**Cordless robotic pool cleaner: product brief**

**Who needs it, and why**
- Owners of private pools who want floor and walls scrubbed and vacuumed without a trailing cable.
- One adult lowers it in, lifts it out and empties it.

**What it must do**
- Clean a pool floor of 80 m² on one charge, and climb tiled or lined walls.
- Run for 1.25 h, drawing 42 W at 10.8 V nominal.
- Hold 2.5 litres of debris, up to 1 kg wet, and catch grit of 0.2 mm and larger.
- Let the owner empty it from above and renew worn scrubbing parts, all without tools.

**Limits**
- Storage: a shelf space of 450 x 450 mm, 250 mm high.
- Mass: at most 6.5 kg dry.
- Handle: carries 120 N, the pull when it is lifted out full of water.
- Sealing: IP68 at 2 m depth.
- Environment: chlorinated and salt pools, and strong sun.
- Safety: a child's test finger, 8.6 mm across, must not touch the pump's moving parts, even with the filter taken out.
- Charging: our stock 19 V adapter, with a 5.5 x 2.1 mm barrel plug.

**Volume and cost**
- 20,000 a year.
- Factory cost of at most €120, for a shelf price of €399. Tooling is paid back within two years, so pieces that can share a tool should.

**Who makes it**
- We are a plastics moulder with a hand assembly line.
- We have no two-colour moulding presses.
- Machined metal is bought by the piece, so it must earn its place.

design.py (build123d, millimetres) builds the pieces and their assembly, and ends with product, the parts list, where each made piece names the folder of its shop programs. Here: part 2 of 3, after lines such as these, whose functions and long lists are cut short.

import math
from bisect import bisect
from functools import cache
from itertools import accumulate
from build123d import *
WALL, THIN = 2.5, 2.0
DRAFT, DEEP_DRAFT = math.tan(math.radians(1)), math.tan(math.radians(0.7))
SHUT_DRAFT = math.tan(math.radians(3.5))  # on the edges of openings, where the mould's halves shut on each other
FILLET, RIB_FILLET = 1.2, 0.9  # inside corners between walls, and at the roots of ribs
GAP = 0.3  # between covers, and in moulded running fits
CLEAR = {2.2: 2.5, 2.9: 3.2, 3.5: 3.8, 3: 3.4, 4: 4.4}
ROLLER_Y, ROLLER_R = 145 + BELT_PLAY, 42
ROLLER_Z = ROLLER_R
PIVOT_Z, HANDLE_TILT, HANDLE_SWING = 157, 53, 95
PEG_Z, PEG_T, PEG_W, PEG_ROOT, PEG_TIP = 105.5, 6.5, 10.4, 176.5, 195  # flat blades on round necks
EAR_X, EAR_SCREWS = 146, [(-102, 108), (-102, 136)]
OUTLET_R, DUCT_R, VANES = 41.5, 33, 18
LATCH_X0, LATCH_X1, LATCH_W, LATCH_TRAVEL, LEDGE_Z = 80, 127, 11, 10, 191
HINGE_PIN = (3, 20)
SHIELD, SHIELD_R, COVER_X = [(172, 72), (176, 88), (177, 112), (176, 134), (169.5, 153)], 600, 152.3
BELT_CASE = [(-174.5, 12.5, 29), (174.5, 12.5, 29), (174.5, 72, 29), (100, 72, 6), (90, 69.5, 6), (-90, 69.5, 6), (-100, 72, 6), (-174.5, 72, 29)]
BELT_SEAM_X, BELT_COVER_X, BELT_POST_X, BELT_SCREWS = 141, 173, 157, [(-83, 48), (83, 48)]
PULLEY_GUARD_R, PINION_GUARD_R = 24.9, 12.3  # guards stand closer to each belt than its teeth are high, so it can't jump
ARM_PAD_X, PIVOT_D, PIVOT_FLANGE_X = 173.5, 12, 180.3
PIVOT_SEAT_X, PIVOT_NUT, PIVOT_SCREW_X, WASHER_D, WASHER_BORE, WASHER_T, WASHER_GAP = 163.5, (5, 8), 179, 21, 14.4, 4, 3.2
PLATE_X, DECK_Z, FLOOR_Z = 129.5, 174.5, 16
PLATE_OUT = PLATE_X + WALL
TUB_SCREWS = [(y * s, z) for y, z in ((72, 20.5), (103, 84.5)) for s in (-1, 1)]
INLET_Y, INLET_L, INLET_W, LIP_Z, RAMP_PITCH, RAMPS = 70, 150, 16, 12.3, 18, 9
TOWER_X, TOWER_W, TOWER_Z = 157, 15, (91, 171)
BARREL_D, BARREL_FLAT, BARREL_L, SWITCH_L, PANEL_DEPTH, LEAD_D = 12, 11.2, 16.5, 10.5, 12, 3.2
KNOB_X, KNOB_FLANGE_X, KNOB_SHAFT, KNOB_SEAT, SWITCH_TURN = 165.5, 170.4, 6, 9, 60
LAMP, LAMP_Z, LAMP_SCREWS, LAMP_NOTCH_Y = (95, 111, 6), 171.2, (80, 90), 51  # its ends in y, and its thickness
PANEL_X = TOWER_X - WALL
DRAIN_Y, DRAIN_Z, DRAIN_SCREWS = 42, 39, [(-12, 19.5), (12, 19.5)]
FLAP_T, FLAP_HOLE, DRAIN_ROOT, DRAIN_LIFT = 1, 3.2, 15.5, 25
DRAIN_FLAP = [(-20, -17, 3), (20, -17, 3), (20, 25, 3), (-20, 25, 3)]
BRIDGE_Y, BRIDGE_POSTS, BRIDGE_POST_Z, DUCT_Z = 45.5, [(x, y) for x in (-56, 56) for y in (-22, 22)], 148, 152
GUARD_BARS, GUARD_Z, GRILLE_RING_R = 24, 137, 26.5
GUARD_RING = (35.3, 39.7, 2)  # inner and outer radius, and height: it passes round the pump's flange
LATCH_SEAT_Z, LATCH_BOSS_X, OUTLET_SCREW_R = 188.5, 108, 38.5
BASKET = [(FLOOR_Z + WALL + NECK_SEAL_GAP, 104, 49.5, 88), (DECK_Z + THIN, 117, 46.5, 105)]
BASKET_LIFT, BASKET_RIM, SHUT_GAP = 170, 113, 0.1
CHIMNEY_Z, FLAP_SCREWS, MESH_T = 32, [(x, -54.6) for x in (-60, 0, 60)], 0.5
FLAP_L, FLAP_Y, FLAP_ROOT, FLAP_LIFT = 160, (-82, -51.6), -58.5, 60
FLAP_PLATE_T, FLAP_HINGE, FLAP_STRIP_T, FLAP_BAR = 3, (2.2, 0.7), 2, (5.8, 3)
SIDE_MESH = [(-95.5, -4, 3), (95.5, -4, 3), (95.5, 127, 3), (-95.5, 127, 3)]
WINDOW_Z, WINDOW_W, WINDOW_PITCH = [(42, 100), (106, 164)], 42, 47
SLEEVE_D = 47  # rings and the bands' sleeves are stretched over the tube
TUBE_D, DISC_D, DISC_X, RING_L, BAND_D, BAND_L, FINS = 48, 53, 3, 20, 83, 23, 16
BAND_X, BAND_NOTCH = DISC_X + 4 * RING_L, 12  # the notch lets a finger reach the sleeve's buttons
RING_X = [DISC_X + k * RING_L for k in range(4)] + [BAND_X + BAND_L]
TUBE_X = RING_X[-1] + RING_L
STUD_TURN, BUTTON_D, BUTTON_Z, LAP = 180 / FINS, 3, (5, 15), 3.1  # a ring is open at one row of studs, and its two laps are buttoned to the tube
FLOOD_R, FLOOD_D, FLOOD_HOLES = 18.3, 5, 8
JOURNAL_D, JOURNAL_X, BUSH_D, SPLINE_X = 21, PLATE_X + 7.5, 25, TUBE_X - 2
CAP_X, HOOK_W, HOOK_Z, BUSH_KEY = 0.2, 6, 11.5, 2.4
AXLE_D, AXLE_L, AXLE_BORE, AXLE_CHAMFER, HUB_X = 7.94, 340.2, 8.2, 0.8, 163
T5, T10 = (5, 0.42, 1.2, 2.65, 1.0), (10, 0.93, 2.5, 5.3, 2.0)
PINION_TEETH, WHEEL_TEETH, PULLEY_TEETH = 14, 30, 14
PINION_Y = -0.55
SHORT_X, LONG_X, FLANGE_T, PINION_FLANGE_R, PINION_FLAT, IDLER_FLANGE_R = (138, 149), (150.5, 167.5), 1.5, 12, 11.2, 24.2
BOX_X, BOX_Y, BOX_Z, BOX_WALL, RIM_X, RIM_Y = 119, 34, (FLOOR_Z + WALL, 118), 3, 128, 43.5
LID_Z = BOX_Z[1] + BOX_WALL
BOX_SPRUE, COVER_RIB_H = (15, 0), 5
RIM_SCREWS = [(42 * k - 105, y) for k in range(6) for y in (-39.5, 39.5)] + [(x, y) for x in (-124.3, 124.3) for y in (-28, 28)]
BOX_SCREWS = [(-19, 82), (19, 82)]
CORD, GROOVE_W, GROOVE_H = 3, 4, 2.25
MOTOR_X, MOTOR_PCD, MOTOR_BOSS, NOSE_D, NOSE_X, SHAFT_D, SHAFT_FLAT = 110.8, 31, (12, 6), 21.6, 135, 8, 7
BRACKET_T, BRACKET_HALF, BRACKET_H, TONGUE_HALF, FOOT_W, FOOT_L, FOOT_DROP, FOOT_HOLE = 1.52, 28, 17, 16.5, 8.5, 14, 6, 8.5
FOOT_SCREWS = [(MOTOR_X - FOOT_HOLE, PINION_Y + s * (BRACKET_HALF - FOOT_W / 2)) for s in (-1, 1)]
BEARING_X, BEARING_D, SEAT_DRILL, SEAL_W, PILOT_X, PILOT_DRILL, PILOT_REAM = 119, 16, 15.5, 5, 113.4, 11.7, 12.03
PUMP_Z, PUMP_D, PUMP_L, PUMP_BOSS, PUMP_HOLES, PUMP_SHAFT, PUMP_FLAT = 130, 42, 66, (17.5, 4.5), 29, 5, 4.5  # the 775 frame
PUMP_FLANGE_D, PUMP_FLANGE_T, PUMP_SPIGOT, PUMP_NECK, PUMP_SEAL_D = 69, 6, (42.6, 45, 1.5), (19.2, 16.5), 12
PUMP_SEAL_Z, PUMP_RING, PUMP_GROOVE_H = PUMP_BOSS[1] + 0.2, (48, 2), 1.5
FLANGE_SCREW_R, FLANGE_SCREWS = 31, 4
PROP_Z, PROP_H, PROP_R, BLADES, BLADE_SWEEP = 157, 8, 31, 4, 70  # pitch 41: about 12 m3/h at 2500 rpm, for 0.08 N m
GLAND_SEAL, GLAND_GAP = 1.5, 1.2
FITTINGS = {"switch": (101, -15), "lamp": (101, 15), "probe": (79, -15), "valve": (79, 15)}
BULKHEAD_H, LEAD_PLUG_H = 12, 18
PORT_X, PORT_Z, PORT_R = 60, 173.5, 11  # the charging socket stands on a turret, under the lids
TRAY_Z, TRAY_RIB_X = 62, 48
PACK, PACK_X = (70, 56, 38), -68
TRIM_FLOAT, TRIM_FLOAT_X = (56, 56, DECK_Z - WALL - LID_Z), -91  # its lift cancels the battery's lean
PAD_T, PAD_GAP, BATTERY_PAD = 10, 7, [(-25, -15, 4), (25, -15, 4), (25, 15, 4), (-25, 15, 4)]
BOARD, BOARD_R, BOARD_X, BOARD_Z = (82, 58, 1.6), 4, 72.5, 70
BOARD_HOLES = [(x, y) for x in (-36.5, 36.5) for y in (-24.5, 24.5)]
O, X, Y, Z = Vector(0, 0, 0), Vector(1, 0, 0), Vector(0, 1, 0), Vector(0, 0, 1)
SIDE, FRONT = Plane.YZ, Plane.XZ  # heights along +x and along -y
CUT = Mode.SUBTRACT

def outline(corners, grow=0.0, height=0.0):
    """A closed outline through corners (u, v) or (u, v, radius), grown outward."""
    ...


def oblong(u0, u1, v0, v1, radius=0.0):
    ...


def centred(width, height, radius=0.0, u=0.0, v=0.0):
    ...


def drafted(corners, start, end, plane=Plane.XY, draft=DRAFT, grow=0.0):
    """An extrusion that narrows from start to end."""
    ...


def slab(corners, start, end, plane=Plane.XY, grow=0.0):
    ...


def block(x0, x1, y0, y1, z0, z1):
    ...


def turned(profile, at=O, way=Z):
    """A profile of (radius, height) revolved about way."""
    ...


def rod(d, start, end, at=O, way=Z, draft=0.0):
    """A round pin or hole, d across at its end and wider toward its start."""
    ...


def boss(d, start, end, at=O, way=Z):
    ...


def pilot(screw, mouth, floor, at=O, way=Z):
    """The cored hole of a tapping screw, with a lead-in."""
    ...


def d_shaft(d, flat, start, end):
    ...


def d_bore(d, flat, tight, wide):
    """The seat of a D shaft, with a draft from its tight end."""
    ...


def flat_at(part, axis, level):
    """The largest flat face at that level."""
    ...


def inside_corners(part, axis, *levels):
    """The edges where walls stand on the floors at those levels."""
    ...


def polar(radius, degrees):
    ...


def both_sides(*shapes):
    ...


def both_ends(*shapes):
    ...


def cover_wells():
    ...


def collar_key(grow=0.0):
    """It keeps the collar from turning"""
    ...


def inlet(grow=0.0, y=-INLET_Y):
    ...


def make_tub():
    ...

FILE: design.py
def keyed_hole(start, end):
    """For the flat on the barrel of the switch or the socket."""
    return d_shaft(BARREL_D + GAP, BARREL_FLAT + GAP, start, end)


def tower(grow, start, end):
    return drafted(oblong(-TOWER_W, TOWER_W, *TOWER_Z, 12), start, end, SIDE, grow=grow)


def hexagon(across_flats):
    return [polar(across_flats / math.sqrt(3), 60 * k) for k in range(6)]


def plate_posts():
    return [(y, z, COVER_X) for y, z in cover_wells()] + [(y, z, BELT_POST_X) for y, z in BELT_SCREWS] + [(y * s, z, EAR_X - 0.1) for y, z in EAR_SCREWS for s in (1, -1)]


def post_cores(grow=0.0):
    """The long posts are hollowed from the back."""
    return [boss(3.8 + 2 * grow, PLATE_X, top - 14 + grow, (0, y, z), X) for y, z, top in plate_posts() if top > EAR_X]


@cache
def make_side_plate():
    with BuildPart() as plate:
        add(slab(oblong(-115.5, 115.5, 40, DECK_Z, 6), PLATE_X, PLATE_OUT, SIDE))
        # Rim of the belt case, and ribbed bosses for the rollers
        add(drafted(BELT_CASE, PLATE_X, BELT_SEAM_X, SIDE, grow=0.2))
        add(drafted(BELT_CASE, BELT_SEAM_X, PLATE_OUT, SIDE, grow=-2.1), mode=CUT)
        add([boss(BUSH_D + 6, PLATE_OUT, JOURNAL_X - 0.5, (0, y, ROLLER_Z), X) for y in (-ROLLER_Y, ROLLER_Y)])
        fillet(inside_corners(plate.part, Axis.X, PLATE_OUT), FILLET)
        for y in (-ROLLER_Y, ROLLER_Y):
            at = Vector(0, y, ROLLER_Z)
            add([slab(centred(56, 1.6, 0, y, ROLLER_Z), PLATE_OUT, PLATE_OUT + 3, SIDE).rotate(Axis(at, X), 45 * k) for k in range(4)])
            add(turned([(0, PLATE_X), (BUSH_D / 2 + 0.5, PLATE_X), (BUSH_D / 2, PLATE_X + 0.5), (BUSH_D / 2, JOURNAL_X), (0, JOURNAL_X)], at, X), mode=CUT)
            add(slab(centred(BUSH_KEY + GAP, 3, 0, y, ROLLER_Z - BUSH_D / 2), PLATE_X, JOURNAL_X, SIDE), mode=CUT)
        # A tower carries the switch or the peg, and the handle's pivot with its heat-set nut
        add(tower(0, PLATE_OUT, TOWER_X))
        add(tower(-2.4, PLATE_X, TOWER_X - WALL), mode=CUT)
        fillet(inside_corners(plate.part, Axis.X, PLATE_OUT, PANEL_X).filter_by_position(Axis.Z, TOWER_Z[0] - 1, DECK_Z), FILLET)
        pivot = Vector(0, 0, PIVOT_Z)
        mouth = PIVOT_SEAT_X + 4.5
        add(boss(16.6, TOWER_X, mouth, pivot, X))
        add(Plane((TOWER_X, 0, PIVOT_Z), x_dir=Y, z_dir=X) * collar_key())
        add(turned([(0, PIVOT_SEAT_X), (PIVOT_D / 2, PIVOT_SEAT_X), (PIVOT_D / 2 + 0.1, mouth - 0.5), (PIVOT_D / 2 + 0.6, mouth), (0, mouth)], pivot, X), mode=CUT)
        add([rod(PIVOT_NUT[0], PIVOT_SEAT_X - PIVOT_NUT[1] - 0.3, PIVOT_SEAT_X, pivot, X), turned([(4.7, PANEL_X), (4.85, PIVOT_SEAT_X - WALL), (6.1, PIVOT_SEAT_X - WALL), (6.25, PANEL_X)], pivot, X)], mode=CUT)
        add([rod(CLEAR[4], 150, 170, pivot, X), Plane((0, 0, PEG_Z), x_dir=Y, z_dir=X) * keyed_hole(150, 170)], mode=CUT)
        add([boss(7, PLATE_OUT, top, (0, y, z), X) - pilot(3.5, top, top - 12, (0, y, z), X) for y, z, top in plate_posts()])
        fillet([edge for edge in inside_corners(plate.part, Axis.X, PLATE_OUT) if edge.is_closed], FILLET)
        add(post_cores(), mode=CUT)
        add([rod(CLEAR[3.5], PLATE_X, PLATE_OUT, (0, y, z), X) for y, z in TUB_SCREWS + BOX_SCREWS], mode=CUT)
        add(rod(NOSE_D + GAP, PLATE_X, PLATE_OUT, (0, PINION_Y, ROLLER_Z), X), mode=CUT)
        guard = turned([(PINION_GUARD_R - 0.1, PLATE_OUT), (PINION_GUARD_R + 2.1, PLATE_OUT), (PINION_GUARD_R + 1.9, SHORT_X[1]), (PINION_GUARD_R + 0.6, SHORT_X[1]), (PINION_GUARD_R + 0.05, SHORT_X[1] - 1)],
                       (0, PINION_Y, ROLLER_Z), X)
        add(guard & drafted([(PINION_Y, ROLLER_Z), (30, ROLLER_Z - 70), (30, ROLLER_Z + 70)], PLATE_OUT, SHORT_X[1], SIDE))
        # Bosses for the lamp, and a notch that grips its lead
        add([boss(6, PLATE_X, PLATE_X - 6, (0, y, LAMP_Z), X) for y in LAMP_SCREWS])
        add([pilot(2.9, PLATE_OUT, PLATE_OUT - 6.8, (0, y, LAMP_Z), X) for y in LAMP_SCREWS], mode=CUT)
        add(slab(oblong(LAMP_NOTCH_Y - LEAD_D / 2, LAMP_NOTCH_Y + LEAD_D / 2, LAMP_Z - LEAD_D / 2, DECK_Z + 2, 1.5), PLATE_X, PLATE_OUT, SIDE), mode=CUT)
        # Drain windows, and bosses for the screws of their flap
        add([slab(centred(3.5, 24, 1.5, DRAIN_Y + 5.5 * k, DRAIN_Z), PLATE_X, PLATE_OUT, SIDE) for k in (-2.5, -1.5, -0.5, 0.5, 1.5, 2.5)], mode=CUT)  # too narrow for a finger
        add([boss(6, PLATE_X, PLATE_X - 7, (0, DRAIN_Y + y, DRAIN_Z + z), X) for y, z in DRAIN_SCREWS])
        add([pilot(2.9, PLATE_OUT, PLATE_OUT - 7.8, (0, DRAIN_Y + y, DRAIN_Z + z), X) for y, z in DRAIN_SCREWS], mode=CUT)
        # Ribs on the inside locate the tub's walls; the ledges for the bridge are narrow, so that the box's cover lifts out past them
        add([slab(centred(THIN, 80, 0, y, 130), PLATE_X - 3, PLATE_X, SIDE) for y in (-107.6, 107.6)])
        add([slab(centred(26, THIN, 0, y, DECK_Z - WALL - 1), PLATE_X - 1.2, PLATE_X, SIDE) for y in (-30, 30)])
    return plate.part


@cache
def make_drain_flap():
    with BuildPart() as flap:
        with BuildSketch():
            make_face(outline(DRAIN_FLAP))
            with Locations(*DRAIN_SCREWS):
                Circle(FLAP_HOLE / 2, mode=CUT)
        extrude(amount=FLAP_T)
    return flap.part


def latch_seat(grow, start):
    return drafted(oblong(LATCH_X0 - 2, LATCH_X1 - 7, -11, 11, 5), start, LATCH_SEAT_Z + grow, grow=grow)


@cache
def make_bridge():
    low = DECK_Z - WALL
    with BuildPart() as bridge:
        add(slab(centred(2 * PLATE_X - GAP, 2 * BRIDGE_Y, 2), low, DECK_Z))
        add([drafted(centred(226, 1.8, 0, 0, y), low, low - 9) for y in (-BRIDGE_Y + 2, BRIDGE_Y - 2)])
        fillet(inside_corners(bridge.part, Axis.Z, low), RIB_FILLET)
        add(both_sides(latch_seat(0, DECK_Z)))
        add(both_sides(latch_seat(-WALL, low)), mode=CUT)
        fillet(inside_corners(bridge.part, Axis.Z, DECK_Z, LATCH_SEAT_Z - WALL), FILLET)
        add(boss(2 * DUCT_R + 4, low, DUCT_Z))
        add(turned([(0, DUCT_Z), (DUCT_R + 1, DUCT_Z), (DUCT_R - 0.2, DUCT_Z + 2), (DUCT_R - 0.5, DECK_Z), (0, DECK_Z)]), mode=CUT)
        with PolarLocations(OUTLET_SCREW_R, 3, 30):
            add(rod(CLEAR[2.9], low, DECK_Z), mode=CUT)
        with PolarLocations(DUCT_R + 4, GUARD_BARS, 180 / GUARD_BARS):  # with a basket out, these bars keep fingers from the propeller
            add(drafted(centred(5.6, 2.1), low, GUARD_Z, draft=0.009))
        fillet([edge for edge in bridge.edges(Select.NEW) if edge.length > 15], FILLET)
        fillet(max((wire.edges() for wire in flat_at(bridge.part, Axis.Z, low).inner_wires()), key=len), 0.7)  # it stays clear of the grille's screws
        add(rod(2 * (PORT_R + GAP), low, DECK_Z, (PORT_X, 0, 0)), mode=CUT)
        for x, y in BRIDGE_POSTS:
            add(boss(11.4, low, BRIDGE_POST_Z, (x, y, 0)))
            fillet(bridge.edges(Select.LAST).group_by(Axis.Z)[-1], FILLET)
            add([boss(7.4, DECK_Z, BRIDGE_POST_Z + THIN, (x, y, 0)), rod(CLEAR[3.5], 140, 160, (x, y, 0))], mode=CUT)
        add(both_sides(slab(oblong(LATCH_BOSS_X - 14 - LATCH_TRAVEL, LATCH_BOSS_X - 3, -2.1, 2.1, 2), 180, 190),
                       slab(oblong(LATCH_BOSS_X - 3.1 - LATCH_TRAVEL, LATCH_BOSS_X + 3.1, -3.25, 3.25, 3), 180, 190)), mode=CUT)
    return bridge.part


@cache
def make_guard_ring():
    """Welded under the bridge's bars, it keeps a finger from spreading them."""
    inner, outer, height = GUARD_RING
    with BuildPart() as ring:
        with BuildSketch():
            Circle(outer)
            Circle(inner, mode=CUT)
        extrude(amount=height)
    return ring.part


# ---- Filter baskets

def basket_outline(z, inset=0.0):
    (z0, *low), (z1, *top) = BASKET
    half, near, far = (a + (b - a) * (z - z0) / (z1 - z0) for a, b in zip(low, top))
    return oblong(inset - half, half - inset, inset - far, -near - inset, 8 - inset)


def basket_body(inset, low, top):
    faces = Solid.make_loft([outline(basket_outline(z, inset), 0, z) for z in (low, top)], ruled=True).faces()
    flat = lambda face: Face(Wire.make_polygon([edge @ 0 for edge in face.outer_wire().order_edges()]))
    return Solid(Shell([flat(face) if len(face.edges()) == 4 and min(edge.length for edge in face.edges()) > 15 else face for face in faces]))  # true planes for the mesh


def basket_wall(which):
    """The inside of a wall, as a plane whose origin is in its middle at the foot of the windows."""
    def middle(z):
        (x0, y0, _), _, (x1, y1, _), _ = basket_outline(z, THIN)
        return Vector({"near": (0, y1, z), "far": (0, y0, z), "end": (x1, (y0 + y1) / 2, z), "other end": (x0, (y0 + y1) / 2, z)}[which])
    foot, up = middle(WINDOW_Z[0][0]), middle(WINDOW_Z[1][1]) - middle(WINDOW_Z[0][0])
    across = {"near": X, "far": -X, "end": -Y, "other end": -Y}[which]
    return Plane(foot, x_dir=across, z_dir=across.cross(up))


def end_window(low, top, margin):
    ends = [(basket_outline(z, THIN), z) for z in (low, top)]
    (a, za), (b, zb) = ends
    return [(a[0][1] + margin, za, 2), (a[2][1] - margin, za, 2), (b[2][1] - margin, zb, 2), (b[0][1] + margin, zb, 2)]


def mesh_places():
    """The side panels and the end panels lie on the mould's core, and the frame is moulded over their edges."""
    return [Location(basket_wall(which).offset(shift)) for which, shift in (("near", -MESH_T), ("far", -MESH_T), ("end", -MESH_T), ("other end", 0))]


def meshes():
    return [place * make() for place, make in zip(mesh_places(), (make_side_mesh, make_side_mesh, make_end_mesh, make_end_mesh))]


@cache
def make_basket():
    bottom, top = BASKET[0][0], BASKET[1][0]
    with BuildPart() as basket:
        add(basket_body(0, bottom, top))
        # The rim lies on tub, bridge and side plates, and shuts the suction side; two tabs lift it
        add(slab(oblong(0.5 - PLATE_OUT, PLATE_OUT - 0.5, -BASKET_RIM, -OUTLET_R - 0.8, 4), DECK_Z, top))
        add(both_sides(drafted(centred(THIN, 30, 0, 124, -INLET_Y), top, top + 8)))
        add(basket_body(THIN, bottom + THIN, top), mode=CUT)
        for low, high in WINDOW_Z:
            add([slab(centred(WINDOW_W, high - low, 2, WINDOW_PITCH * (k - 1.5), (low + high) / 2), 40, 110, FRONT) for k in range(4)], mode=CUT)
            add(slab(end_window(low, high, 9.5), -125, 125, SIDE), mode=CUT)
        add(meshes(), mode=CUT)
        # The inlet's chimney, which narrows to a broad seat for the flap, with lugs for the flap's screws
        add(drafted(inlet(), bottom + 1, CHIMNEY_Z, grow=4.6))
        add([drafted(inlet(), bottom, CHIMNEY_Z - THIN, grow=2.6), drafted(inlet(), CHIMNEY_Z - THIN, CHIMNEY_Z)], mode=CUT)
        add([drafted(oblong(x - 3, x + 3, y - 3.6, -50.6), bottom + 1, CHIMNEY_Z) for x, y in FLAP_SCREWS])
        add([pilot(2.9, CHIMNEY_Z, CHIMNEY_Z - 9.4, (x, y, 0)) for x, y in FLAP_SCREWS], mode=CUT)
    return basket.part


@cache
def make_side_mesh():
    with BuildPart() as mesh:
        with BuildSketch():
            make_face(outline(SIDE_MESH))
        extrude(amount=MESH_T)
    return mesh.part


def end_mesh_outline():
    foot = basket_wall("end").origin
    return [(round(foot.Y - y, 1), round(z - foot.Z, 1), r) for y, z, r in end_window(WINDOW_Z[0][0] - 4, WINDOW_Z[1][1] + 4, 6.3)[::-1]]


@cache
def make_end_mesh():
    with BuildPart() as mesh:
        with BuildSketch():
            make_face(outline(end_mesh_outline()))
        extrude(amount=MESH_T, dir=Z)
    return mesh.part


@cache
def make_inlet_flap():
    """A thick plate, which spans the seat under a full basket's water, on a thin hinge and a clamped strip."""
    (edge, back), (web, hinge_t) = FLAP_Y, FLAP_HINGE
    with BuildPart() as flap:
        with BuildSketch(SIDE):
            Polygon((edge, 0), (back, 0), (back, FLAP_STRIP_T), (FLAP_ROOT + web / 2, FLAP_STRIP_T), (FLAP_ROOT + web / 2, hinge_t), (FLAP_ROOT - web / 2, hinge_t),
                    (INLET_W / 2 - INLET_Y, FLAP_PLATE_T), (edge + 1, FLAP_PLATE_T), (edge, FLAP_PLATE_T - 1), align=None)
        extrude(amount=FLAP_L / 2, both=True)
        add([rod(FLAP_HOLE, 0, FLAP_STRIP_T, (x, y, 0)) for x, y in FLAP_SCREWS], mode=CUT)
    return flap.part


@cache
def make_flap_bar():
    with BuildPart() as bar:
        with BuildSketch():
            RectangleRounded(FLAP_L, FLAP_BAR[0], 1)
            with Locations(*[(x, 0) for x, _ in FLAP_SCREWS]):
                Circle(CLEAR[2.9] / 2, mode=CUT)
        extrude(amount=FLAP_BAR[1], taper=1)
    return bar.part


# ---- Rollers and belt drive, each drawn along z as it lies along x

def spline_outline():
    return [(*polar(r, 60 * k + a), 0.5) for k in range(6) for r, a in ((6.4, -19), (8.1, -11), (8.1, 11), (6.4, 19))]


def tube_keys(start, end, grow=0.0):
    key = [(TUBE_D / 2 - 1, -2), (TUBE_D / 2 + 1, -1.2), (TUBE_D / 2 + 1, 1.2), (TUBE_D / 2 - 1, 2)]
    return [slab(key, start, end, grow=grow).rotate(Axis.Z, 90 * k) for k in (1, 2, 3)]


def tube_room():
    return turned([(0, DISC_X), (TUBE_D / 2 - 1.7, DISC_X), (TUBE_D / 2 - 2.9, TUBE_X - 0.5), (0, TUBE_X - 0.5)])


def hook_windows(grow=0.0):
    return both_ends(drafted(oblong(-HOOK_W / 2 - 0.3, HOOK_W / 2 + 0.3, HOOK_Z - GAP, HOOK_Z + 3.6), TUBE_D / 2 - 4, TUBE_D / 2 + 2, FRONT, -DRAFT, grow))


def hook_slots(grow=0.0):
    """Openings in the cap's disc, through which the barbs are moulded."""
    return both_ends(drafted(oblong(-HOOK_W / 2 - 0.1, HOOK_W / 2 + 0.1, 22, 23.8), HOOK_Z + 0.3, 0, draft=-SHUT_DRAFT, grow=grow))


@cache
def make_roller_tube():
    r = TUBE_D / 2
    with BuildPart() as tube:
        with BuildSketch(Plane.XZ):
            Polygon((r - 0.6, DISC_X), (r, DISC_X + 0.6), (r, TUBE_X), (DISC_D / 2, TUBE_X + 0.4), (DISC_D / 2, TUBE_X + THIN), (JOURNAL_D / 2 + 0.04, TUBE_X + THIN), (JOURNAL_D / 2 - 0.04, JOURNAL_X - 0.6),
                    (JOURNAL_D / 2 - 0.6, JOURNAL_X), (AXLE_BORE / 2, JOURNAL_X), (AXLE_BORE / 2, SPLINE_X - THIN), (JOURNAL_D / 2 - 0.2, SPLINE_X - THIN), (JOURNAL_D / 2, TUBE_X - 0.5),
                    (r - 2.9, TUBE_X - 0.5), (r - 1.7, DISC_X), align=None)
        revolve(axis=Axis.Z)
        fillet(inside_corners(tube.part, Axis.Z, TUBE_X - 0.5, TUBE_X + THIN), RIB_FILLET)
        add(tube_keys(DISC_X + 1, TUBE_X + 1))
        add(hook_windows(), mode=CUT)
        add([turned([(0, r - 0.5), (BUTTON_D / 2, r - 0.5), (BUTTON_D / 2, DISC_D / 2), (BUTTON_D / 2 + 0.8, DISC_D / 2), (BUTTON_D / 2 + 0.8, DISC_D / 2 + 0.6), (1, DISC_D / 2 + 2), (0, DISC_D / 2 + 2)], (0, 0, x + z), X)
             for x in [*RING_X, BAND_X] for z in BUTTON_Z])
        add(drafted(spline_outline(), JOURNAL_X, SPLINE_X, draft=0.01, grow=0.25).rotate(Axis.Z, -STUD_TURN), mode=CUT)
        with PolarLocations(FLOOD_R, FLOOD_HOLES):  # they reach the wall, so that the tube floods however it stands
            add(rod(FLOOD_D, TUBE_X - 1, TUBE_X + 3), mode=CUT)
    return tube.part


@cache
def make_roller_cap():
    r = TUBE_D / 2 - 1.7
    with BuildPart() as cap:
        with BuildSketch(Plane.XZ):
            Polygon((AXLE_BORE / 2 + 0.5, CAP_X), (DISC_D / 2 - 0.5, CAP_X), (DISC_D / 2, CAP_X + 0.5), (DISC_D / 2, DISC_X), (r - 0.1, DISC_X), (r - 0.18, 10), (r - 0.7, 11), (r - 1.8, 11), (r - THIN, DISC_X),
                    (6.3, DISC_X), (6.1, 14), (AXLE_BORE / 2 + 0.6, 14), (AXLE_BORE / 2 + 0.12, 13.4), (AXLE_BORE / 2, CAP_X + 0.5), align=None)
        revolve(axis=Axis.Z)
        # Two hooks snap into the tube's windows
        add(both_ends(drafted(oblong(-HOOK_W / 2 - 2, HOOK_W / 2 + 2, 18, 25), DISC_X, 12, draft=-DRAFT)), mode=CUT)
        add(hook_slots(), mode=CUT)
        hook = [(20.2, CAP_X), (20.2, DISC_X), (20.6, HOOK_Z + 3.2), (21.6, HOOK_Z + 3.2), (22.7, HOOK_Z + 0.6), (22.7, HOOK_Z), (21.95, HOOK_Z), (21.8, CAP_X)]
        add(both_ends(slab(hook, -HOOK_W, HOOK_W, SIDE) & drafted(oblong(-HOOK_W / 2, HOOK_W / 2, 18, 25), CAP_X, HOOK_Z + 4, draft=0.009)))
    return cap.part


def ring_opening(length):
    """The slit between a ring's two laps, and their buttonholes."""
    r = DISC_D / 2
    slit = [(LAP, -1), (LAP + 1, -1), (LAP + 1, RING_L / 2 + 0.5), (-LAP, RING_L / 2 + 0.5), (-LAP, length + 1), (-LAP - 1, length + 1), (-LAP - 1, RING_L / 2 - 0.5), (LAP, RING_L / 2 - 0.5)]
    return [slab(slit, 20, r + 0.5, SIDE), *[rod(BUTTON_D - 0.2, 20, r + 0.5, (0, 0, z), X) for z in BUTTON_Z]]


@cache
def make_brush_ring():
    """It is wrapped round the tube and buttoned, so that the owner changes it with the roller in place."""
    r = DISC_D / 2
    with BuildPart() as ring:
        Cylinder(r, RING_L, align=(Align.CENTER, Align.CENTER, Align.MIN))
        with PolarLocations(0, FINS, STUD_TURN):
            add(slab([(r - 0.5, -1), (ROLLER_R, -0.5), (ROLLER_R, 0.5), (r - 0.5, 1)], 0.4, RING_L - 0.4))
        with PolarLocations(0, FINS - 1, 2 * STUD_TURN, 360 - 2 * STUD_TURN):
            add([turned([(0, r - 0.5), (1.1, r - 0.5), (0.7, r + 9), (0, r + 9)], (0, 0, RING_L * (k + 0.5) / 3), X) for k in range(3)])
        add([rod(SLEEVE_D, 0, RING_L), *tube_keys(0, RING_L)], mode=CUT)
        add(ring_opening(RING_L), mode=CUT)
    return ring.part


@cache
def make_band_sleeve():
    """It carries the foam band, and is wrapped and buttoned like a brush ring."""
    with BuildPart() as sleeve:
        Cylinder(DISC_D / 2, BAND_L, align=(Align.CENTER, Align.CENTER, Align.MIN))
        add([rod(SLEEVE_D, 0, BAND_L), *tube_keys(0, BAND_L)], mode=CUT)
        add(ring_opening(BAND_L), mode=CUT)
    return sleeve.part


@cache
def make_foam_band():
    with BuildPart() as band:
        with BuildSketch():
            Circle(BAND_D / 2)
            Circle(DISC_D / 2, mode=CUT)
            with Locations((BAND_D / 2, 0)):
                Rectangle(BAND_D / 2, BAND_NOTCH, mode=CUT)
        extrude(amount=BAND_L)
    return band.part


@cache
def make_roller_bush():
    """A slip fit: the key stops it turning, and its flange lies between the side plate and the roller."""
    bore, r = JOURNAL_D / 2 + 0.2, BUSH_D / 2 - 0.1
    with BuildPart() as bush:
        with BuildSketch(Plane.XZ):
            Polygon((bore + 0.5, -1.2), (r + 3, -1.2), (r + 3, 0), (r, 0), (r, 6.4), (r - 0.5, 7), (bore, 7), (bore, -0.7), align=None)
        revolve(axis=Axis.Z)
        add(drafted(centred(BUSH_KEY, 2.4, 0, 0, -BUSH_D / 2), 0, 6, draft=0.01))
    return bush.part


@cache
def make_axle():
    with BuildPart() as axle:
        Cylinder(AXLE_D / 2, AXLE_L)
        chamfer(axle.edges().filter_by(GeomType.CIRCLE), AXLE_CHAMFER)
    return axle.part


def pulley_r(teeth, belt):
    return teeth * belt[0] / (2 * math.pi) - belt[1]


def toothed(teeth, belt, start, end):
    """The rim of a timing pulley, with a groove on the x axis; it narrows from start to end, and has its true size in the middle."""
    r, depth, half = pulley_r(teeth, belt), belt[2] + 0.15, belt[3] / 2 + 0.2
    groove = [(r, -half), (r - depth, -half + 0.42 * depth), (r - depth, half - 0.42 * depth), (r, half)]
    corners = [polar(radius, 360 * k / teeth + math.degrees(across / radius)) for k in range(teeth) for radius, across in groove]
    return drafted(corners, start, end, draft=0.01, grow=0.005 * abs(end - start))


def pulley_hub(web):
    """Splined stub, hub and web, the same in both pulleys."""
    hub = turned([(0, JOURNAL_X + 0.2), (8.3, JOURNAL_X + 0.2), (8.55, web), (17, web), (17, web + WALL), (6.7, web + WALL), (6.5, HUB_X - GAP), (0, HUB_X - GAP)])
    return hub + drafted(spline_outline(), JOURNAL_X + 0.2, SPLINE_X + 1, draft=0.01, grow=0.1)


def pulley_bore(waist):
    r = AXLE_BORE / 2
    return turned([(0, SPLINE_X), (r + 0.3, SPLINE_X), (r, waist), (r + 0.16, HUB_X), (0, HUB_X)])

@cache
def make_drive_pulley():
    with BuildPart() as pulley:
        add([toothed(WHEEL_TEETH, T5, SHORT_X[1], SHORT_X[0]), rod(50.6, SHORT_X[1], LONG_X[0]), toothed(PULLEY_TEETH, T10, *LONG_X)])
        add([boss(39.6, SHORT_X[0], SHORT_X[1] - 1), boss(33.6, LONG_X[1], LONG_X[0])], mode=CUT)
        add(pulley_hub(SHORT_X[1] - 1))
        fillet(inside_corners(pulley.part, Axis.Z, SHORT_X[1] - 1, LONG_X[0]).filter_by(GeomType.CIRCLE), FILLET)
        add(pulley_bore((SHORT_X[1] + LONG_X[0]) / 2), mode=CUT)
    return pulley.part


@cache
def make_idler_pulley():
    with BuildPart() as pulley:
        add([toothed(PULLEY_TEETH, T10, LONG_X[1], LONG_X[0]), rod(2 * IDLER_FLANGE_R, LONG_X[1], LONG_X[1] + FLANGE_T)])
        add(boss(33.4, LONG_X[1] + FLANGE_T, LONG_X[0] + WALL), mode=CUT)
        add(pulley_hub(LONG_X[0]))
        fillet(inside_corners(pulley.part, Axis.Z, LONG_X[0], LONG_X[0] + WALL), FILLET)
        add(pulley_bore(LONG_X[0] + WALL / 2), mode=CUT)
    return pulley.part


@cache
def make_pinion():
    back = SHORT_X[0] - FLANGE_T
    with BuildPart() as pinion:
        add([rod(2 * PINION_FLANGE_R, back, SHORT_X[0]), toothed(PINION_TEETH, T5, *SHORT_X)])
        add(block(PINION_FLAT, PINION_FLANGE_R + 1, -PINION_FLANGE_R, PINION_FLANGE_R, back, SHORT_X[0]), mode=CUT)  # a flat on the flange keeps the gate's scar off the guard
        add(turned([(5.7, SHORT_X[1]), (5.9, SHORT_X[0] + 1), (7.5, SHORT_X[0] + 1), (7.7, SHORT_X[1])]), mode=CUT)
        with PolarLocations(6.7, 6, 30):  # ribs back the hub against the flat's wedging
            add(drafted(centred(3, 2), SHORT_X[0], SHORT_X[1] - 2, draft=0.012))
        add(d_bore(SHAFT_D, SHAFT_FLAT, back, SHORT_X[1]), mode=CUT)
    return pinion.part


@cache
def make_pinion_flange():
    with BuildPart() as flange:
        with BuildSketch(Plane.XZ):
            Polygon((2.2, 0), (6.1, 0), (6.2, -1.5), (7.3, -1.5), (7.4, 0), (PINION_FLANGE_R - 1, 0), (PINION_FLANGE_R, 0.4), (PINION_FLANGE_R, FLANGE_T), (2.2, FLANGE_T), align=None)
        revolve(axis=Axis.Z)
    return flange.part


def timing_belt(belt, teeth_a, teeth_b, span, width):
    """A belt round a pulley at the origin and one at x = span, with a tooth on the x axis at each end."""
    pitch, under, height, root, back = belt
    ra, rb = pulley_r(teeth_a, belt) + under, pulley_r(teeth_b, belt) + under
    wrap = math.acos((ra - rb) / span)
    arc_a, run, arc_b = ra * (math.pi - wrap), span * math.sin(wrap), rb * wrap

    def point(s, out):
        if s < 0 or s > arc_a + run + arc_b:
            p = point(-s if s < 0 else 2 * (arc_a + run + arc_b) - s, out)
            return Vector(p.X, -p.Y)
        along = min(max((s - arc_a) / run, 0), 1)
        angle = math.pi - s / ra if s < arc_a else wrap - max(s - arc_a - run, 0) / rb
        return Vector(span * along, 0) + Vector(math.cos(angle), math.sin(angle)) * (ra + (rb - ra) * along + out)

    def loop(out):
        stops = [-arc_a, arc_a, arc_a + run, arc_a + run + 2 * arc_b]
        a, b, c, d = (point(s, out) for s in stops)
        return Wire([Edge.make_three_point_arc(a, point(0, out), b), Edge.make_line(b, c), Edge.make_three_point_arc(c, point(arc_a + run + arc_b, out), d), Edge.make_line(d, a)])

    count = round(2 * (arc_a + run + arc_b) / pitch)
    step, tip = 2 * (arc_a + run + arc_b) / count, root / 2 - 0.45 * height
    teeth = [Face(Wire.make_polygon([point(k * step + s, out) for s, out in ((-root / 2, 0.4 - under), (-tip, -under - height), (tip, -under - height), (root / 2, 0.4 - under))][::-1])) for k in range(count)]
    with BuildPart() as part:
        with BuildSketch():
            add(Face(loop(back - under), [loop(-under)]))
            add(teeth)
        extrude(amount=width, dir=Z)
    return part.part


# ---- Motor box

def box_plan(grow=0.0):
    return centred(2 * (BOX_X + grow), 2 * (BOX_Y + grow), 10 + grow)


def motor_holes():
    return [polar(MOTOR_PCD / 2, 45 + 90 * k) for k in range(4)]


def flange_screws():
    return [polar(FLANGE_SCREW_R, 45 + 360 * k / FLANGE_SCREWS) for k in range(FLANGE_SCREWS)]


def gasket_line():
    return box_plan(-0.3)


def reamed_seat():
    """The seat of bearing and seals, and the motor's pilot, reamed in line in one jig; the drill's point clears the inner ring."""
    r, drill, shaft = BEARING_D / 2, SEAT_DRILL / 2, (0, PINION_Y, ROLLER_Z)
    seat = turned([(0, BEARING_X - drill * math.tan(math.radians(31))), (drill, BEARING_X), (r, BEARING_X), (r, NOSE_X), (0, NOSE_X)], shaft, X)
    return seat + rod(PILOT_REAM, MOTOR_X, BEARING_X, shaft, X)


@cache
def make_motor_box_blank():
    """The box as moulded, with stock in the seats."""
    low, top = BOX_Z
    shaft = Vector(0, PINION_Y, ROLLER_Z)
    with BuildPart() as box:
        add(drafted(box_plan(), top, low, draft=0.01))
        add(drafted(centred(2 * RIM_X, 2 * RIM_Y, 9), top, top - 4.2))
        add(drafted(box_plan(-BOX_WALL), top, low + BOX_WALL, draft=0.01), mode=CUT)
        # Ribs carry the tray, and a land at each end takes the gearmotor's pilot
        add(both_ends(*[drafted(centred(2, 10, 0, TRAY_RIB_X, s * 27), low + 1, TRAY_Z, draft=0.009) for s in (-1, 1)],
                      *[drafted(oblong(MOTOR_X + BRACKET_T + 0.1, BOX_X - 2, s * 20 - 1.2, s * 20 + 1.2), low + 1, TRAY_Z, draft=0.009) for s in (-1, 1)],
                      drafted(oblong(PILOT_X - 0.2, BOX_X - 2, PINION_Y - 8, PINION_Y + 8), low + 1, ROLLER_Z + 8.5, draft=0.009)))
        fillet([edge for edge in box.edges(Select.NEW) if edge.length > 25], BOX_WALL / 2)
        fillet(inside_corners(box.part, Axis.Z, low + BOX_WALL, top - 4.2), FILLET)
        fillet(box.edges().group_by(Axis.Z)[0], 1.5 * BOX_WALL)
        add([boss(6.4, top - 1, top - 12, (x, y, 0)) for x, y in RIM_SCREWS])
        add(slab(gasket_line(), top - GROOVE_H, top, grow=GROOVE_W / 2) - slab(gasket_line(), top - GROOVE_H, top, grow=-GROOVE_W / 2), mode=CUT)
        fillet(inside_corners(box.part, Axis.Z, top - GROOVE_H), RIB_FILLET)
        add([pilot(2.9, top, top - 10, (x, y, 0)) for x, y in RIM_SCREWS], mode=CUT)
        # Each end: a nose for bearing and seals, a saddle for the gearmotor's tail, blind bosses for its bracket and for the side plate
        add(both_ends(boss(NOSE_D, BOX_X - 2.5, NOSE_X, shaft, X)))
        fillet(box.edges(Select.NEW), FILLET)
        add(both_ends(drafted(centred(2, 20, 0, 36), low + 1, ROLLER_Z - 18.05), *[boss(7, low + 1, ROLLER_Z - FOOT_DROP, (x, y, 0)) for x, y in FOOT_SCREWS],
                      *[boss(7.2, BOX_X - 2, PLATE_X, (0, y, z), X) for y, z in BOX_SCREWS]))
        cored = PILOT_DRILL / 2 - 0.3
        add(both_ends(turned([(0, MOTOR_X), (cored, MOTOR_X), (cored + 0.1, BEARING_X), (BEARING_D / 2 - 0.6, BEARING_X), (BEARING_D / 2 - 0.4, NOSE_X - 1.4), (BEARING_D / 2 + 0.4, NOSE_X), (0, NOSE_X)], shaft, X),
                      *[pilot(3.5, ROLLER_Z - FOOT_DROP, low + BOX_WALL + 1, (x, y, 0)) for x, y in FOOT_SCREWS], *[pilot(3.5, PLATE_X, BOX_X - 1.5, (0, y, z), X) for y, z in BOX_SCREWS]), mode=CUT)
    return box.part


@cache
def make_motor_box():
    with BuildPart() as box:
        add(make_motor_box_blank())
        add(both_ends(reamed_seat()), mode=CUT)
    return box.part


@cache
def make_motor_bracket():
    """It takes the gearmotor's torque to two blind bosses, so that no screw passes the box's wall."""
    t, inner, middle = BRACKET_T, BRACKET_HALF - FOOT_W, BRACKET_HALF - FOOT_W / 2
    knee = 2 * t - FOOT_DROP
    half = [(TONGUE_HALF, -BRACKET_H, 2), (TONGUE_HALF, 1, 1.4), (inner, 1, 1.4), (inner, knee), (BRACKET_HALF, knee), (BRACKET_HALF, BRACKET_H)]
    with BuildPart() as bracket:
        with BuildSketch():
            make_face(outline([*half, *[(-x, *rest) for x, *rest in half[::-1]]]))
            Circle(MOTOR_BOSS[0] / 2 + 0.1, mode=CUT)
            with Locations(*motor_holes()):
                Circle(CLEAR[3] / 2, mode=CUT)
        extrude(amount=t, dir=Z)
        foot = [(knee + 1, 0), (t - FOOT_DROP, 0, t), (t - FOOT_DROP, -FOOT_L), (-FOOT_DROP, -FOOT_L), (-FOOT_DROP, t, 2 * t), (knee + 1, t)]
        add(both_sides(slab(foot, inner, BRACKET_HALF, SIDE) - rod(CLEAR[3.5], -FOOT_DROP - 1, 0, (middle, 0, -FOOT_HOLE), Y)))
    return bracket.part


@cache
def make_box_gasket():
    with BuildPart() as gasket:
        path = outline(gasket_line())
        with BuildSketch(Plane(path @ 0.2, z_dir=path % 0.2)):
            Circle(CORD / 2)
        sweep(path=path)
    return gasket.part


def turret(grow=0.0):
    return rod(2 * (PORT_R + grow), BOX_Z[1], PORT_Z + grow, (PORT_X, 0, 0), draft=DRAFT)


@cache
def make_box_cover():
    low, bore, groove = BOX_Z[1], PUMP_SPIGOT[1] / 2 + 0.1, PUMP_RING[0] / 2
    fence = TRIM_FLOAT[0] / 2 + RIB_FILLET + 0.9  # the float lies between the fillets of the ribs
    with BuildPart() as cover:
        add(slab(centred(2 * RIM_X, 2 * RIM_Y, 9), low, LID_Z))
        add([drafted(centred(2 * BOX_X, 1.8, 0, 0, y), LID_Z, LID_Z + COVER_RIB_H) for y in (-fence, fence)])
        add([drafted(centred(1.8, length, 0, TRIM_FLOAT_X + s * fence), LID_Z, LID_Z + COVER_RIB_H) for s, length in ((-1, 46), (1, 28))])  # fence the trim float
        add([drafted(centred(46, 2.4, 0, PACK_X, y), low, TRAY_Z + THIN + PACK[2] + PAD_GAP) for y in (-10, 0, 10)])  # bear on the battery's pad
        add(turret())  # it lifts the charging socket through the bridge
        # A collar with an O-ring and blind bosses carries the pump's flange
        add(boss(2 * groove + 11, LID_Z, PUMP_Z))
        fillet(inside_corners(cover.part, Axis.Z, low, LID_Z), RIB_FILLET)
        add(drafted(box_plan(-BOX_WALL - 0.3), low, low - 4) - drafted(box_plan(-BOX_WALL - 2.1), low, low - 4, draft=-DRAFT))
        add([drafted(centred(22, 2 * fence), LID_Z, LID_Z + COVER_RIB_H), *[boss(6.4, LID_Z, PUMP_Z, (x, y, 0)) for x, y in flange_screws()]])
        add(turned([(0, low), (groove + 2, low), (groove + 1.8, PUMP_Z - 3.5), (bore, PUMP_Z - 3.5), (bore, PUMP_Z - 0.4), (bore + 0.4, PUMP_Z), (0, PUMP_Z)]), mode=CUT)
        add(turned([(groove, PUMP_Z), (groove, PUMP_Z - PUMP_GROOVE_H), (groove + 2.7, PUMP_Z - PUMP_GROOVE_H), (groove + 2.7, PUMP_Z)]), mode=CUT)
        add([pilot(2.9, PUMP_Z, LID_Z, (x, y, 0)) for x, y in flange_screws()], mode=CUT)
        fillet(inside_corners(cover.part, Axis.Z, PUMP_Z - 3.5), RIB_FILLET)
        add([turret(-WALL), Pos(PORT_X, 0, 0) * keyed_hole(PORT_Z - WALL, PORT_Z)], mode=CUT)
        for x, y in BRIDGE_POSTS:
            add(boss(7, LID_Z, BRIDGE_POST_Z, (x, y, 0)))
            add([pilot(3.5, BRIDGE_POST_Z, BRIDGE_POST_Z - 12, (x, y, 0)), boss(3.8, low, BRIDGE_POST_Z - 14.5, (x, y, 0))], mode=CUT)
        add([rod(CLEAR[2.9], low, LID_Z, (x, y, 0)) for x, y in RIM_SCREWS] + [rod(12.2, low, LID_Z, (x, y, 0)) for x, y in FITTINGS.values()], mode=CUT)
    return cover.part


def pump_flange_profile():
    """Radius and height over the motor's face: the bores from the top down, the rim, and the neck."""
    (inside, outside, spigot), (neck, top), rim = PUMP_SPIGOT, PUMP_NECK, PUMP_FLANGE_D / 2
    seal, centring, floor = PUMP_SEAL_D / 2, PUMP_BOSS[0] / 2 + 0.02, PUMP_SEAL_Z + 2 * SEAL_W + 0.3
    bores = [(PUMP_SHAFT / 2 + 1.5, top), (PUMP_SHAFT / 2 + 1.5, floor), (seal, floor), (seal, PUMP_SEAL_Z + 0.8), (seal + 0.4, PUMP_SEAL_Z), (centring, PUMP_SEAL_Z), (centring, 0.4), (centring + 0.4, 0),
             (inside / 2, 0), (inside / 2, -spigot)]
    under = [(outside / 2 - 0.4, -spigot), (outside / 2, 0.4 - spigot), (outside / 2, 0), (rim - 0.4, 0), (rim, 0.4)]
    upper = [(rim, PUMP_FLANGE_T - 0.5), (rim - 0.5, PUMP_FLANGE_T), (neck / 2, PUMP_FLANGE_T), (neck / 2, top - 1), (neck / 2 - 1, top)]
    return bores, under, upper


@cache
def make_pump_flange():
    """It centres motor and seals on one axis, takes the motor's screws on metal, and leads its heat into the pump's stream."""
    with BuildPart() as flange:
        with BuildSketch(Plane.XZ):
            Polygon(*[point for run in pump_flange_profile() for point in run], align=None)
        revolve(axis=Axis.Z)
        add([rod(CLEAR[4] + 0.1, 0, PUMP_FLANGE_T, (x, 0, 0)) for x in (-PUMP_HOLES / 2, PUMP_HOLES / 2)], mode=CUT)
        add([rod(CLEAR[2.9], 0, PUMP_FLANGE_T, (x, y, 0)) for x, y in flange_screws()], mode=CUT)
    return flange.part


@cache
def make_trim_float():
    with BuildPart() as foam:
        Box(*TRIM_FLOAT, align=(Align.CENTER, Align.CENTER, Align.MIN))
    return foam.part


@cache
def make_tray():
    top = TRAY_Z + THIN
    with BuildPart() as tray:
        add(slab(box_plan(-BOX_WALL - 0.9), TRAY_Z, top))
        add(slab(centred(56, 50, 10, 4), TRAY_Z, top), mode=CUT)
        # A closed cradle for the battery; its inner wall, on gussets, also shields the cells from the pump motor
        end, side, edge = PACK[0] / 2 + THIN / 2, PACK[1] / 2 + GAP, BOX_Y - BOX_WALL - 0.9
        outer, inner = PACK_X - end - THIN, PACK_X + end + 2.8
        cradle = [(outer - 2, top - 1), (outer - 2, top), (outer, top, THIN / 2), (outer + 0.2, top + 24), (inner - 4.8, top + 24), (inner - 4.6, top + PACK[2]), (inner - 0.35, top + PACK[2]),
                  (inner, top, THIN / 2), (inner + 2, top), (inner + 2, top - 1)]
        add(slab(cradle, -40, 40, FRONT) & drafted(oblong(-BOX_X, 0, -edge, edge), top, top + PACK[2], draft=0.009))
        well = drafted(centred(2 * end, 2 * side, 1.5, PACK_X), top, top + PACK[2] + 1, draft=-0.009)
        add(well.fillet(THIN / 2, well.faces().sort_by(Axis.Z)[0].edges()), mode=CUT)
        # Ribs keep the pack's ends off the fillets
        rib = slab([(PACK[0] / 2 + GAP, top), (end + 1, top), (end + 1, top + 23), (end + 0.3, top + 23), (PACK[0] / 2 + GAP + 0.2, top + 20)], -40, 40, FRONT)
        add([piece.translate(X * PACK_X) for y in (-14, 14) for piece in both_sides(rib & drafted(centred(80, 1.6, 0, 0, y), top, top + 24, draft=0.009))])
        gusset = slab([(PACK_X + end + 1, top), (PACK_X + end + 10, top), (PACK_X + end + 1, top + PACK[2])], -40, 40, FRONT)
        add([gusset & drafted(centred(80, 2, 0, 0, y), top, top + PACK[2], draft=0.009) for y in (-23, 23)])
        # Bosses for the board, and two legs that the cover's lip keeps down
        add([drafted(centred(16, 2.6, 0, 20, s * 28.7), top, BOX_Z[1] - 4 - GAP, draft=0.009) for s in (-1, 1)])
        for x, y in BOARD_HOLES:
            add(boss(6, top, BOARD_Z, (BOARD_X + x, y, 0)))
            add(pilot(2.9, BOARD_Z, TRAY_Z + 1, (BOARD_X + x, y, 0)), mode=CUT)
    return tray.part


@cache
def make_battery_pad():
    with BuildPart() as pad:
        with BuildSketch():
            make_face(outline(BATTERY_PAD))
        extrude(amount=PAD_T)
    return pad.part


@cache
def make_control_board():
    with BuildPart() as board:
        with BuildSketch():
            RectangleRounded(*BOARD[:2], BOARD_R)
            with Locations(*BOARD_HOLES):
                Circle(1.6, mode=CUT)
        extrude(amount=BOARD[2])
    return board.part


def helical(corners):
    """An outline screwed up through the height of the propeller."""
    return Solid.extrude_linear_with_rotation(Face(outline(corners)), O, Z * PROP_H, BLADE_SWEEP)


@cache
def make_propeller():
    sector = slab([(0, 0), *(polar(2 * PROP_R, BLADE_SWEEP * k / 2) for k in range(3))], -1, PROP_H + 1)  # blunts the blade's edges
    with BuildPart() as propeller:
        with PolarLocations(0, BLADES):
            add(helical([(8, -1.8), (PROP_R + 2, -6), (PROP_R + 2, 6), (8, 1.8)]) & rod(2 * PROP_R, -1, PROP_H + 1) & sector)
        add(turned([(0, -1), (9.2, -1), (9.05, PROP_H + 1), (0, PROP_H + 1)]))
        add(turned([(4.9, -1), (7.2, -1), (7, PROP_H - 1.5), (5.1, PROP_H - 1.5)]), mode=CUT)
        add(d_bore(PUMP_SHAFT, PUMP_FLAT, PROP_H + 1, -1), mode=CUT)
    return propeller.part


def peg(start):
    """A round neck from x = start, which runs in the side cover's slot, and a flat blade; z is 0 at x = 0."""
    neck = rod(PEG_W - 0.5, start, PEG_TIP, draft=0.009)
    flats = [(PEG_W, start), (PEG_W, PEG_ROOT - 7), (PEG_T / 2 + 0.15, PEG_ROOT), (PEG_T / 2, PEG_TIP - 0.5), (PEG_T / 2 - 0.5, PEG_TIP)]
    return neck & slab([*flats, *[(-y, z) for y, z in flats[::-1]]], -PEG_W, PEG_W, SIDE)


def peg_core(start, grow=0.0):
    return drafted(centred(5, 2.4, 1), start, PEG_TIP - THIN + grow, draft=0.009, grow=grow)


@cache
def make_switch_knob():
    """The right peg, a thumb turn: its blade lies level when off. It is soft, so a knock bends it, and its flange is shut in behind the side cover."""
    r = KNOB_SHAFT / 2
    with BuildPart() as knob:
        add([peg(KNOB_FLANGE_X), turned([(0, KNOB_X), (PEG_W / 2, KNOB_X), (PEG_W / 2 + 0.1, KNOB_FLANGE_X), (8, KNOB_FLANGE_X), (8, KNOB_FLANGE_X + THIN), (0, KNOB_FLANGE_X + THIN)])])
        add([turned([(0, KNOB_X), (r + 0.4, KNOB_X), (r + 0.02, KNOB_X + 0.4), (r - 0.05, KNOB_X + KNOB_SEAT), (0, KNOB_X + KNOB_SEAT)]), peg_core(KNOB_X + 1)], mode=CUT)
    return knob.part


@cache
def make_side_peg():
    """The left peg, a soft fender. Its barb snaps into the tower's keyed hole and shuts it"""
    r = BARREL_D / 2 + 0.1
    barb = turned([(0, PANEL_X - 3), (r - 0.7, PANEL_X - 3), (r + 0.65, PANEL_X - 0.7), (r + 0.65, PANEL_X - 0.05), (r, PANEL_X - 0.05), (r, TOWER_X), (0, TOWER_X)])
    with BuildPart() as fender:
        add([peg(TOWER_X + 1), rod(18, TOWER_X, TOWER_X + THIN), barb & block(-9, 9, -9, BARREL_FLAT - BARREL_D / 2 + 0.1, PANEL_X - 3, TOWER_X)])
        add([boss(KNOB_SHAFT - 0.4, PANEL_X - 3, KNOB_X + KNOB_SEAT), peg_core(KNOB_X + 1)], mode=CUT)
    return fender.part


# ---- Bought parts

def make_screw(d, length, head_d, head_h, point):
    with BuildPart() as screw:
        add(turned([(0, -length), (d * (0.1 if point > 1 else 0.38), -length), (d / 2, point - length), (d / 2, 0), (head_d / 2, 0), (head_d / 2, head_h * 0.55), (head_d * 0.33, head_h), (0, head_h)]))
        add([block(-a, a, -b, b, head_h * 0.35, head_h) for a, b in ((d * 0.45, d * 0.1), (d * 0.1, d * 0.45))], mode=CUT)
    return screw.part


def make_tapping_screw(d, length):
    return make_screw(d, length, round(1.9 * d, 1), round(0.83 * d, 1), 0.8 * d)


def make_ring(bore, outside, width):
    with BuildPart() as ring:
        add(turned([(bore / 2, 0), (outside / 2, 0), (outside / 2, width), (bore / 2, width)]))
    return ring.part


def make_lip_seal(bore, outside):
    r, seat, width = bore / 2, outside / 2 + 0.15, SEAL_W
    with BuildPart() as seal:
        add(turned([(r + 0.5, 0), (seat, 0), (seat, width), (seat - 1, width), (seat - 1, 1.2), (r + 1.2, 1.2), (r + 1.2, width - 0.6), (r + 0.4, width - 0.6), (r - 0.15, width - 1.6), (r + 0.5, 1.5)]))
    return seal.part


def make_nut(d, across_flats, height, collar=0.0):
    with BuildPart() as nut:
        add(slab(hexagon(across_flats), 0, height))
        if collar:
            add(rod(across_flats - 0.4, height, height + collar))
        add(rod(d, 0, height + collar), mode=CUT)
    return nut.part


def make_insert():
    with BuildPart() as insert:
        add(rod(PIVOT_NUT[0], 0, -PIVOT_NUT[1]))
        add(rod(4, 0, -PIVOT_NUT[1]), mode=CUT)
    return insert.part


def make_hinge_pin():
    with BuildPart() as pin:
        Cylinder(HINGE_PIN[0] / 2, HINGE_PIN[1], align=(Align.CENTER, Align.CENTER, Align.MIN))
        chamfer(pin.edges().filter_by(GeomType.CIRCLE), 0.3)
    return pin.part


def make_gearmotor():
    boss_d, boss_h = MOTOR_BOSS
    with BuildPart() as motor:
        add(turned([(0, -86), (6.5, -86), (6.5, -83), (17, -83), (18, -82), (18, -26), (18.5, -26), (18.5, 0), (boss_d / 2, 0), (boss_d / 2, boss_h - 0.4), (boss_d / 2 - 0.4, boss_h),
                    (SHAFT_D / 2 + 0.05, boss_h), (SHAFT_D / 2 + 0.05, -12), (0, -12)]))
        with Locations(*motor_holes()):
            add(rod(3, 0, -7), mode=CUT)
        with Locations((-12, 0), (12, 0)):
            add(block(-0.4, 0.4, -2, 2, -88, -83))
    return motor.part


def make_gearmotor_shaft():
    shoulder, end = SHORT_X[0] - FLANGE_T - MOTOR_X, SHORT_X[1] - 0.3 - MOTOR_X
    with BuildPart() as shaft:
        add([rod(SHAFT_D, -12, shoulder), d_shaft(SHAFT_D, SHAFT_FLAT, shoulder, end)])
        add(rod(4, end, end - 11), mode=CUT)
    return shaft.part


def make_pump_motor():
    r, (boss_d, boss_h) = PUMP_D / 2, PUMP_BOSS
    with BuildPart() as motor:
        add(turned([(0, -PUMP_L - 2), (7, -PUMP_L - 2), (7, -PUMP_L), (r - 1, -PUMP_L), (r, 1 - PUMP_L), (r, -1), (r - 1, 0), (boss_d / 2, 0), (boss_d / 2, boss_h),
                    (PUMP_SHAFT / 2 + 0.05, boss_h), (PUMP_SHAFT / 2 + 0.05, -50), (0, -50)]))
        add([rod(4, 0, -7, (x, 0, 0)) for x in (-PUMP_HOLES / 2, PUMP_HOLES / 2)], mode=CUT)
        with Locations((15, -8), (15, 8)):
            add(block(-2, 2, -0.4, 0.4, -PUMP_L - 5, -PUMP_L))
    return motor.part


def make_pump_shaft():
    shoulder = PROP_Z - 1 - PUMP_Z
    with BuildPart() as shaft:
        add([rod(PUMP_SHAFT, -50, shoulder), d_shaft(PUMP_SHAFT, PUMP_FLAT, shoulder, shoulder + PROP_H + 1.5), rod(4, shoulder, shoulder + PROP_H + 7.5)])
    return shaft.part


def make_battery():
    with BuildPart() as pack:
        with BuildSketch(SIDE):
            RectangleRounded(PACK[1] - 4, PACK[2] - 4, 8)
            with GridLocations(18.5, 19, 3, 2):
                Circle(9.5)
        extrude(amount=PACK[0] / 2, both=True)
    return pack.part


def make_fitting(d, height):
    """M12 x 1.5 through the box's cover, a hexagon, and a head."""
    with BuildPart() as fitting:
        add([rod(12, -8, 0), slab(hexagon(15), 0, 3.5), rod(d, 3.5, height)])
    return fitting.part


def make_bulkhead_socket():
    with BuildPart() as socket:
        add(make_fitting(11, BULKHEAD_H))
        add(rod(8, BULKHEAD_H - 7, BULKHEAD_H), mode=CUT)
    return socket.part


def make_lead_plug():
    with BuildPart() as plug:
        add(turned([(0, -6), (4, -6), (4, 0), (5.2, 0), (5.2, 7), (4.5, 7), (4.5, 12), (2.6, LEAD_PLUG_H), (0, LEAD_PLUG_H)]))
    return plug.part


def make_water_probe():
    with BuildPart() as probe:
        add([make_fitting(11, 8), *[rod(2, 8, 16, (0, y, 0)) for y in (-3, 3)]])
    return probe.part


def make_lamp():
    start, end, thick = LAMP
    with BuildPart() as lamp:
        add([block(start, end, -3, 3, 0, thick), block(LAMP_SCREWS[0] - 5, start, -3, 3, 0, THIN)])
        add([rod(CLEAR[2.9], 0, THIN, (y, 0, 0)) for y in LAMP_SCREWS], mode=CUT)
    return lamp.part


def make_o_ring(bore, cord):
    with BuildPart() as ring:
        Torus((bore + cord) / 2, cord / 2)
    return ring.part


def make_panel_body(length, bore, depth):
    """Switch or socket: flange behind the panel, M12 x 1 barrel with a flat through it."""
    with BuildPart() as body:
        add(turned([(0, -PANEL_DEPTH), (7, -PANEL_DEPTH), (7, -2), (8, -2), (8, 0), (6, 0), (6, length), (bore / 2, length), (bore / 2, length - depth), (0, length - depth)]))
        add(block(-6, 6, BARREL_FLAT - BARREL_D / 2, 7, 0, length), mode=CUT)
    return body.part


def make_socket():
    with BuildPart() as socket:
        add([make_panel_body(BARREL_L, 5.7, 9.5), rod(2, 6, 15.5)])  # takes a 5.5 x 2.1 barrel plug
    return socket.part


def make_port_cap():
    """It screws onto the socket's barrel; z is 0 at its floor."""
    with BuildPart() as cap:
        add(rod(17, -7.2, THIN))
        add(rod(BARREL_D, -7.2, 0), mode=CUT)
        with PolarLocations(9.3, 12):
            add(rod(3, -7.2, THIN), mode=CUT)
    return cap.part


def make_switch_shaft():
    with BuildPart() as shaft:
        add(rod(KNOB_SHAFT, SWITCH_L - 9, KNOB_X + KNOB_SEAT - PANEL_X))
    return shaft.part


# ---- Places

def seat(at, way, across=None):
    """The place of a piece whose z points along way."""
    return Location(Plane(at, x_dir=across, z_dir=way) if across else Plane(at, z_dir=way))


def on_side(x, y, z):
    return seat((x, y, z), X, Y)


def twice(*places):
    """The places, and the same again half a turn about the robot's middle."""
    return [Rot(0, 0, turn) * place for turn in (0, 180) for place in places]


HERE = Location()
HANDLE = Pos(0, 0, PIVOT_Z) * Rot(-HANDLE_TILT, 0, 0)
ROLLERS = twice(on_side(0, -ROLLER_Y, ROLLER_Z), on_side(0, ROLLER_Y, ROLLER_Z))  # front right, rear right, rear left, front left
PINION = on_side(0, PINION_Y, ROLLER_Z)
DRIVEN = on_side(0, -ROLLER_Y, ROLLER_Z)
BRUSHES = [place * Rot(0, 0, STUD_TURN + 180 * k) for k, place in enumerate(ROLLERS)]  # the buttons face inward

if __name__ == "__main__":
    screw_22, screw_29, screw_29_long, screw_29_short = make_tapping_screw(2.2, 6.5), make_tapping_screw(2.9, 9.5), make_tapping_screw(2.9, 13), make_tapping_screw(2.9, 8)
    screw_35, gland_seal = make_tapping_screw(3.5, 13), make_ring(12, 16, GLAND_SEAL)
    screw_m3, screw_m4, screw_m4_pump, screw_m4_long = make_screw(3, 6, 5.6, 2.4, 0.4), *(make_screw(4, length, 8, 3.1, 0.5) for length in (10, 12, 25))
    seal_m4, shaft_seal, pump_seal, pivot_nut = make_ring(4, 8.5, 1), make_lip_seal(SHAFT_D, BEARING_D), make_lip_seal(PUMP_SHAFT, PUMP_SEAL_D), make_insert()
    inner_ring, outer_ring, wave_washer, latch_washer = make_ring(8, 10.6, 5), make_ring(10.7, 16, 5), make_ring(6.4, 12, 0.5), make_ring(3.2, 12, 1)
    lock_nut, panel_nut, gland_nut = make_nut(4, 7, 3.2, 1.8), make_nut(12, 18, 6), make_nut(12, 17, 4)
    gearmotor, gearmotor_shaft, bulkhead_socket, lead_plug, hinge_pin = make_gearmotor(), make_gearmotor_shaft(), make_bulkhead_socket(), make_lead_plug(), make_hinge_pin()
    short_belt = timing_belt(T5, WHEEL_TEETH, PINION_TEETH, ROLLER_Y + PINION_Y, 10)
    long_belt = timing_belt(T10, PULLEY_TEETH, PULLEY_TEETH, 2 * ROLLER_Y, 16)
    latch_foot, pack_top, flange_top = LATCH_SEAT_Z - WALL - 0.7, TRAY_Z + THIN + PACK[2], PUMP_Z + PUMP_FLANGE_T
    fitting = {name: Pos(x, y, LID_Z + GLAND_GAP) for name, (x, y) in FITTINGS.items()}
    bulkheads, squeezed = [fitting["switch"], fitting["lamp"]], (GLAND_GAP - GLAND_SEAL) / 2
    socket_z = PORT_Z - WALL - GLAND_GAP
    cap_z = socket_z + BARREL_L + GLAND_GAP
    assembly = Compound(children=[
        HERE * make_tub(),  # Tub-1
        *[p * make_side_plate() for p in twice(HERE)],  # Side plate
        *[p * screw_35 for p in twice(*[on_side(PLATE_OUT, y, z) for y, z in TUB_SCREWS + BOX_SCREWS])],  # Plate screw
        *[p * make_drain_flap() for p in twice(on_side(PLATE_OUT, DRAIN_Y, DRAIN_Z))],  # Drain flap
        *[p * screw_29_short for p in twice(*[on_side(PLATE_OUT + FLAP_T, DRAIN_Y + y, DRAIN_Z + z) for y, z in DRAIN_SCREWS])],  # Drain flap screw
